Hi, we need a throwaway tip comb for automated magnetic-bead processors. Labs use these to clean up DNA and proteins: 96 magnet rods work in a deep-well plate, and the comb has to keep them dry while it stirs the samples, picks up the beads and carries them to the next plate. One comb per run, then it's binned. Plan on 300,000 a year.

What it has to fit: the wells are 8 by 12 at 9 mm pitch, 8.2 mm square at the mouth, with shallow V floors 42 mm down that the tips must reach. The rods are 4 mm, flat-ended, and run 42.5 mm past the holder's flat face. Four hooks lift the comb. Their lips are 2.5 mm wide and 1.5 thick, come in level from the long sides and stop with their ends on a 110.34 by 82.5 mm rectangle. Their lifting faces sit 2 mm above the holder's face, and the holder is cut away 4 mm deep around them. Stay within 128 by 86 mm in plan, so it clears the next station, and under 60 g.

Mixing pulls up to 5 N on the hooks together. Hanging at rest, the tips should be level within 0.5 mm. Beads should sit no more than 1.5 mm from the side of the rod over its last 10 mm. A 5 N sideways knock on one tip mustn't leave it bent. It sees water, salt buffers, ethanol and isopropanol, storage at -80 °C, and either gamma or a 121 °C autoclave with no load on it. Our maker is a clean-room plastics moulder. Their moulds open straight, with no slides, and they have nobody for assembly beyond trimming and packing.

The designer's answer:

## What the rods, wells and hooks demand

The comb is a barrier with three fits: rods inside, wells outside, hooks above. Depths below are from the holder's face.

- **Reach.** The tips must go 42 mm below the plate's top, and the bores must clear rods that come 42.5 mm down.
- **Closeness.** Rod play, wall and draft together must stay under 1.5 mm near the tip.
- **Lifting.** 5 N on four hooks is 1.25 N each, or 2.5 N if only two share it.
- **Knocks.** 5 N at the end of a sleeve more than 40 mm long bends its root.
- **Making.** Everything must release in one straight pull, and nothing may need joining.

## One moulding or many

| Option | Result at the brief's limits |
|---|---|
| Plate with 96 separate sleeves | 28.8 million sleeves a year to fit, and 96 joints that can leak or sit out of level. There is no assembly crew. |
| Strips of eight sleeves | The hooks sit beyond the outer columns, so only the two end strips can be held. |
| Formed sheet | A 6 mm sleeve 42 mm long has about 790 mm² of surface, drawn from an 81 mm² cell. An even 0.6 mm wall needs sheet about 6 mm thick. |
| **One injection moulding** | No joints, and every tip is set by one tool. Chosen. |

## Sleeve: wall against mass, rod and melt

The bore is 4.4 mm across just above its floor, which leaves a 4 mm rod 0.2 mm a side. The wall is 0.6 mm, so the outside is 5.6 mm at the tip. With this bore, a 0.8 mm wall adds about 13 g over 96 sleeves and breaks the 60 g limit. A thinner wall freezes sooner: I estimate 0.4 s for 0.6 mm, and the time falls with the square of the thickness.

Inside and outside both have 0.6° of draft, so the wall stays even. Ten millimetres above the rod's end, the outside is 0.91 mm from a centred rod. If the rod leans on the far wall, that becomes 1.22 mm.

The shank grows to 6.4 mm, then a 2.5 mm high flare widens it to 7.4 mm at the flange, with an R0.3 blend. Under the 5 N knock, stress at the flange is 5 × 42.9 / 24.6 mm³ ≈ 9 MPa. A straight shank would see about 14 MPa there, right at the corner. The highest stress moves to the top of the flare: 5 × 40.4 / 14.6 mm³ ≈ 14 MPa, against a yield near 30.

The bore's mouth is 6.3 mm, a funnel that gives an arriving rod 1.15 mm a side. It leaves 2.7 mm of flat face between mouths.

## Tip: drain to a point without losing rod travel

A flat end holds a drop, so the tip is a cone. A steep one wastes reach: at a 60° slope, the rod's flat end would meet the floor about 41 mm down, short of its travel. At 32° a centred rod meets it at 43.1 mm, leaving 0.6 mm free; a rod against the wall has about 0.2 mm before the floor's R0.5 shoulder. The point is rounded to R1.0 and the shoulder to R0.8, and the bore's floor follows at the same wall. The cones are polished so that beads wash off.

The tip lies 44.86 mm down, which is 42.86 mm below the flange's underside. Parked in an empty plate, the comb stands on its tips with the flange 0.86 mm clear.

## Flange: level tips and a path for the melt

The flange is a plain 127.5 by 85.4 mm plate, 2.0 mm thick. As a solid plate spanning the hooks, it sags under its own 0.52 N by 5 × 0.52 × 110.3³ / (384 × 1,300 × 56.9) ≈ 0.12 mm. At 1.2 mm thick that becomes about 0.5 mm, the whole allowance. At 3 mm, with the sleeves kept as long below it, the comb reaches about 60 g, with nothing left under the limit. The 2 mm plate also carries melt to sleeves up to 38 mm from a gate.

Two ribs, 0.7 wide and 0.4 high, run along the centre lines between the sleeve roots. In wells deeper than 42.46 mm they land on the plate before the tips do.

## Hook pockets without a slide

The hooks lift 2 mm above the holder's face, so the comb needs a surface above its own flange. A solid lug with a side hole needs a slide. Instead, each hook gets a hollow hood, 4.5 mm wide and 3.0 mm high, open toward the long edge. A notch through the flange below it lets mould steel reach the underside of the roof from the sleeve side.

The pocket narrows from 3.1 mm at the mouth face to 2.86 mm under the roof, so a 2.5 mm hook has 0.18 mm a side to the walls. The R0.2 blends in the corners leave about 2.5 mm of flat roof. The pocket's roof is 2.2 mm above the mouth face, giving 0.2 mm of lift play.

The roof is 0.8 mm thick. If only the 1.25 mm strip over the hook carries the load, its stress is (1.25 × 2.86 / 4) / (1.25 × 0.8² / 6) ≈ 7 MPa. With two hooks sharing the load it is about 13 MPa.

## Material and process

| Piece | Material | Process | What it asks of the shape |
|---|---|---|---|
| Tip comb | Medical polypropylene, natural, radiation-stable | Injection moulding, one cavity, hot runner | One pull along the sleeves, draft everywhere, flat mouth face |

Polystyrene softens below 121 °C. Polycarbonate stands the heat, but 58.7 cm³ of it weighs about 70 g. Polypropylene at 0.90 g/cm³ gives 53 g and suits the listed liquids.

**Feed.** Twelve edge gates, six along each long side, serve eight sleeves each at 12 to 38 mm. Air leaves at the 96 points, where the melt arrives last.

**Cores.** Each bore is formed by its own replaceable pin.

**Ejection.** The piece shrinks onto 96 pins, and I estimate 14 kN to strip it. A stripper plate spreads that over about 7,900 mm² of mouth face, or 1.8 MPa. Between the bores, an ejector pin could be at most 6.4 mm across and would press in spots.

## From mould to bag

There are no bought parts in the comb and no joints.

1. Mould, strip from the pins and lift out by robot.
2. Trim the twelve gates to 0.1 mm or less and cool flat.
3. Inspect for short tips, flash and bent sleeves, and test with air for pinholes.
4. Bag, and sterilise where ordered.

## Check against the brief

| Target | Verdict |
|---|---|
| Fit 8.2 mm wells | Met: about 7.1 mm at the plate's top when parked, 7.2 mm if the ribs land |
| Tips reach 42 mm | Met: 42.46 mm with the ribs down, 42.3 mm at a ±0.15 mm tip tolerance |
| Rods run 42.5 mm | Met, narrowly: 0.6 mm clear for a centred rod and 0.2 mm for one against the wall, with almost none of that left at the ±0.15 mm tolerance |
| Beads within 1.5 mm of the rod | Met: 1.22 mm with the rod leaning |
| Hooks fit | Met: 0.18 mm a side to the walls, of which the ±0.2 mm length tolerance takes up to 0.1 mm, and 0.2 mm in height; the lugs leave 1.0 mm in the holder's 4 mm cut-away; a sharp-edged hook off centre bears on the roof's corner blend |
| 128 by 86 mm | Met: 127.7 by 85.8 mm with ±0.2 mm tolerance and gate stubs |
| Under 60 g | Met: 53 g |
| 5 N on the hooks | Met by calculation: about 13 MPa in a roof with two hooks loaded, about 3 MPa in the flange across a column of bores, against a yield near 30; repeated strokes are to be tested, and a roof that cracks must be thicker |
| Tips level within 0.5 mm | To be tested: 0.12 mm solid-plate sag plus a 0.3 mm tolerance band, before any warp. That leaves 0.08 mm, and the bores leave only about 37 of the flange's 85.4 mm at each column, so the bored flange's sag on four hooks must be worked out before release; if it is too much, the flange must be thicker, within 60 g |
| 5 N knock | Met by calculation in the sleeve, at 14 MPa; the flange around its root is to be tested |
| Liquids, gamma, 121 °C unloaded | To be tested on moulded combs |
| -80 °C | To be tested: polypropylene is brittle there, so a cold comb must not be dropped; if stored combs crack in their bags, the grade must change |
| Dry rods | To be tested: the sleeve wall is the only seal, and one pinhole wets a rod |
| No slides, no assembly | Met |
| 300,000 a year | Met: one cavity has 105 s a comb round the clock, and by the estimate above the 2 mm flange freezes in about 4 s |

Besides the tests above, three points stay open:

- **Sag while mixing.** At the full 5 N upward pull a solid flange would sag about 1.2 mm. On the down stroke the holder backs it. The buyer must say how much sag mixing allows.
- **Slender pins.** Each core stands 44 mm long and is only 4.4 mm thick near its end. Melt can push it aside and thin one wall, so first shots are cut and measured. Thin walls mean rebalancing the gates before release.
- **Uneven filling.** The sleeves farthest from a gate fill last, and short tips will show there first. Larger gates or better venting must then cure them.

design.py (build123d, millimetres) builds the pieces and their assembly, and ends with product, the parts list, where each made piece names the folder of its shop programs. Its other words: bodies: what moves as one, the first standing still; order: each copy with the way it comes from, and how far; carries: the load of its use; yearly: how many are made in a year; spec: the ratings, loads, sizes and flows of such a product.

FILE: design.py
from math import cos, radians, sin, tan

from build123d import *


# Flange; its mouth face is z = 0, and the sleeves point to +z
LENGTH, WIDTH, FLANGE = 127.5, 85.4, 2.0
CORNER_R, EDGE_R, EDGE_DRAFT = 1.2, 0.5, 2

# Sleeves, on the well positions of a 96-well plate (ANSI/SLAS 4)
COLUMNS, ROWS, PITCH = 12, 8, 9.0
DEPTH = 44.86  # mouth face to tip, to suit deep-well plates 44 high
TIP_D, SLEEVE_DRAFT = 5.6, 0.6
CONE_ANGLE, POINT_R, SHOULDER_R = 32, 1.0, 0.8
ROOT_D, ROOT_R, FLARE_H, FLARE_R = 7.4, 0.3, 2.5, 5.0
WALL, FLOOR_R = 0.6, 0.5  # the bore is 4.4 at its floor, for magnet rods of 4
MOUTH_D = 6.3  # funnel that leads the magnet rod in

# Notches, and behind them the hollow lugs that the holder's hooks enter
LUG_X, LUG_Y = 110.34, 82.5
NOTCH_W, LUG_DRAFT = 3.3, 5
LUG_W, LUG_H, LUG_R, ROOF = 4.5, 3.0, 0.4, 0.8
POCKET_DRAFT = 3  # leaves 2.86 under the roof for hooks up to 2.5 wide
BLEND_R = 0.2  # at the lug's root and round its roof's underside

# Ribs on the two centre lines
RIB_W, RIB_H, RIB_DRAFT, RIB_R = 0.7, 0.4, 15, 0.15

LUG_PLACES = [Location((x * LUG_X / 2, y * LUG_Y / 2, 0), 90 - 90 * y) for x in (-1, 1) for y in (-1, 1)]


def sleeve_corners(inset):
    """Tip, start of the cone, shoulder and top of the flare, as (r, z) that far inside the sleeve's outside."""
    cone, radius, flare_z = radians(CONE_ANGLE), TIP_D / 2 - inset, FLANGE + FLARE_H
    point = ((POINT_R - inset) * sin(cone), DEPTH - POINT_R + (POINT_R - inset) * cos(cone))
    shoulder_z = point[1] - (radius - point[0]) * tan(cone)
    flare = (radius + (shoulder_z - flare_z) * tan(radians(SLEEVE_DRAFT)), flare_z)
    return (0, DEPTH - inset), point, (radius, shoulder_z), flare


def turned(outline):
    """An (r, z) outline revolved about z; above the root its edges are splines, which keeps 96 copies light."""
    upper = [e for e in outline.edges() if e.center().X > 0 and e.bounding_box().max.Y > FLANGE + ROOT_R]
    with BuildPart() as form:
        with BuildSketch(Plane.XZ):
            make_face([e.to_splines() if e in upper else e for e in outline.edges()])
        revolve(axis=Axis.Z)
    return form.part


def sleeve_form():
    """A sleeve's outside: rounded root, flare, drafted shank, round shoulder and blunt cone."""
    tip, point, shoulder, flare = sleeve_corners(0)
    root, toe = (ROOT_D / 2, FLANGE), (ROOT_D / 2 + ROOT_R, FLANGE)
    with BuildLine() as outline:
        RadiusArc(tip, point, POINT_R)
        FilletPolyline(point, shoulder, flare, root, toe, radius=[SHOULDER_R, FLARE_R, ROOT_R])
        Polyline(toe, (toe[0], 0), (0, 0), tip)
    return turned(outline)


def bore_form():
    """The room for a magnet rod: funnel mouth, drafted bore and a floor that follows the tip at an even wall."""
    floor, point, shoulder, flare = sleeve_corners(WALL)
    with BuildLine() as outline:
        RadiusArc(floor, point, POINT_R - WALL)
        FilletPolyline(point, shoulder, flare, radius=FLOOR_R)
        Polyline(flare, (MOUTH_D / 2, 0), (0, 0), floor)
    return turned(outline)


def u_form(width, reach, depth, draft, radius):
    """A drafted block that hangs from z = 0: round toward the sleeves, flat toward the flange's edge."""
    with BuildPart() as form:
        with BuildSketch():
            with BuildLine():
                ThreePointArc((-width / 2, 0), (0, -width / 2), (width / 2, 0))
                Polyline((width / 2, 0), (width / 2, reach), (-width / 2, reach), (-width / 2, 0))
            make_face()
        extrude(amount=depth, taper=draft)
        fillet(form.edges().group_by(Axis.Z)[-1], radius)
    return Rot(0, 180, 0) * form.part


def flange_form():
    """The flange with its lugs, before their pockets are cut."""
    lug = u_form(LUG_W, (WIDTH - LUG_Y) / 2, LUG_H, LUG_DRAFT, LUG_R)
    with BuildPart() as flange:
        with BuildSketch():
            RectangleRounded(LENGTH, WIDTH, CORNER_R)
        extrude(amount=FLANGE, taper=EDGE_DRAFT)
        with Locations(LUG_PLACES):
            add(lug)
        fillet(flange.edges().filter_by(Edge.is_interior), BLEND_R)
    return flange.part


def pocket_form():
    """A notch through the flange and the pocket under the lug's roof."""
    return Pos(0, 0, FLANGE) * u_form(NOTCH_W, NOTCH_W, FLANGE + LUG_H - ROOF, POCKET_DRAFT, BLEND_R)


def rib_form(length):
    """A rib, rounded at crest and foot, on its strip of the flange."""
    with BuildPart() as rib:
        with BuildSketch():
            Rectangle(length + RIB_W, 2 * RIB_W)
        extrude(amount=FLANGE)
        with BuildSketch(Plane.XY.offset(FLANGE)):
            SlotOverall(length, RIB_W)
        extrude(amount=RIB_H, taper=RIB_DRAFT)
        fillet(rib.edges(Select.LAST).filter_by(Plane.XY), RIB_R)
    return rib.part


def make_tip_comb():
    flange, pocket = flange_form(), pocket_form()
    long_rib, short_rib = rib_form(COLUMNS * PITCH), rib_form(ROWS * PITCH)
    sleeve, bore = sleeve_form(), bore_form()
    with BuildPart() as comb:
        # Flange with its lugs and notches
        add(flange)
        with Locations(LUG_PLACES):
            add(pocket, mode=Mode.SUBTRACT)
        fillet(comb.edges().group_by(Axis.Z)[-1], EDGE_R)
        # Ribs
        add(long_rib)
        add(short_rib, rotation=(0, 0, 90))
        # Sleeves
        with GridLocations(PITCH, PITCH, COLUMNS, ROWS):
            add(sleeve)
            add(bore, mode=Mode.SUBTRACT)
    return comb.part


if __name__ == "__main__":
    assembly = Compound(children=[
        Location((0, 0, LUG_H)) * make_tip_comb(),  # Tip comb-1
    ])

COMB = "Tip comb-1"
GRAMS = 53
WEIGHT = round(GRAMS * 9.81 / 1000, 2)
PLATE_WEIGHT = 0.9  # N, an empty deep-well plate
TURN = round(WEIGHT * 15, 1)  # N mm; the centre of mass lies 15 from the gripped edges
SEAT = 42  # the tips land in the V floors of a plate 44 high, and the ribs stay clear of its top
ROD_STROKE = 42.5  # from the mouth until a rod's flat end stands just clear of the bore's floor
BY_EDGE = {"grip": COMB, "at": [0, -WIDTH / 2, LUG_H + FLANGE / 2], "by": ["weight"], "source": "worked"}

product = {
    "name": "Tip comb for 96 magnet rods",
    "yearly": 300000,
    # Radiation-stable natural resin with satin shanks and polished tips: one grade and one finish
    "pieces": {"Tip comb": {"folder": "tip_comb", "material": "PP medical", "finish": "translucent white plastic"}},
    "bodies": {"comb": [COMB]},
    "order": [{"put": [COMB]}],
    "carries": [{"on": [COMB], "newtons": 5}],
    "spec": {
        "size": [LENGTH, WIDTH, DEPTH + LUG_H],
        "grams": GRAMS,
        "mates": [[COMB, "pitch 9"], [COMB, "wells 96"]],  # rods and hooks have the machine maker's own sizes
        "wetted": [COMB],  # only the outsides of the sleeves
        "meets": ["water", "ethanol", "isopropanol"],
        "range_c": [-80, 121],  # 121 only without load
        # The comb has no joint: "mate" names what it leaves, enters or is turned in
        "acts": [
            {"act": "lift", "mate": "bench", "from": 0, "to": 50, **BY_EDGE,
             "curve": [[0, 0], [1, WEIGHT], [50, WEIGHT]]},
            {"act": "turn tips down", "mate": "hand", "from": 0, "to": 180, **BY_EDGE,
             "curve": [[angle, round(-TURN * sin(radians(angle)), 1)] for angle in range(0, 181, 45)]},
            {"act": "seat in an empty plate", "mate": "96 deep-well plate", "from": 0, "to": SEAT, **BY_EDGE,
             "curve": [[0, -WEIGHT], [SEAT - 0.5, -WEIGHT], [SEAT, 1]]},
            {"act": "load the turntable, holding the plate", "mate": "plate station", "from": 0, "to": 10,
             "by": ["weight"], "source": "worked",
             "curve": [[0, -WEIGHT - PLATE_WEIGHT], [9.5, -WEIGHT - PLATE_WEIGHT], [10, 0]]},
            {"act": "the machine lifts it under the lug roofs", "mate": "holder with four hooks 2.5 wide",
             "from": 0, "to": SEAT, "by": ["weight"], "source": "worked", "curve": [[0, 0], [1, WEIGHT], [SEAT, WEIGHT]]},
            {"act": "the machine runs its rods into the bores", "mate": "head of 96 magnet rods of 4",
             "from": 0, "to": ROD_STROKE, "by": ["air"], "source": "worked", "curve": [[0, 0], [ROD_STROKE, 0]]},
            {"act": "lift out of the plate to discard", "mate": "96 deep-well plate", "from": 0, "to": SEAT, **BY_EDGE,
             "curve": [[0, 0], [1, WEIGHT], [SEAT, WEIGHT]]},
        ],
    },
}
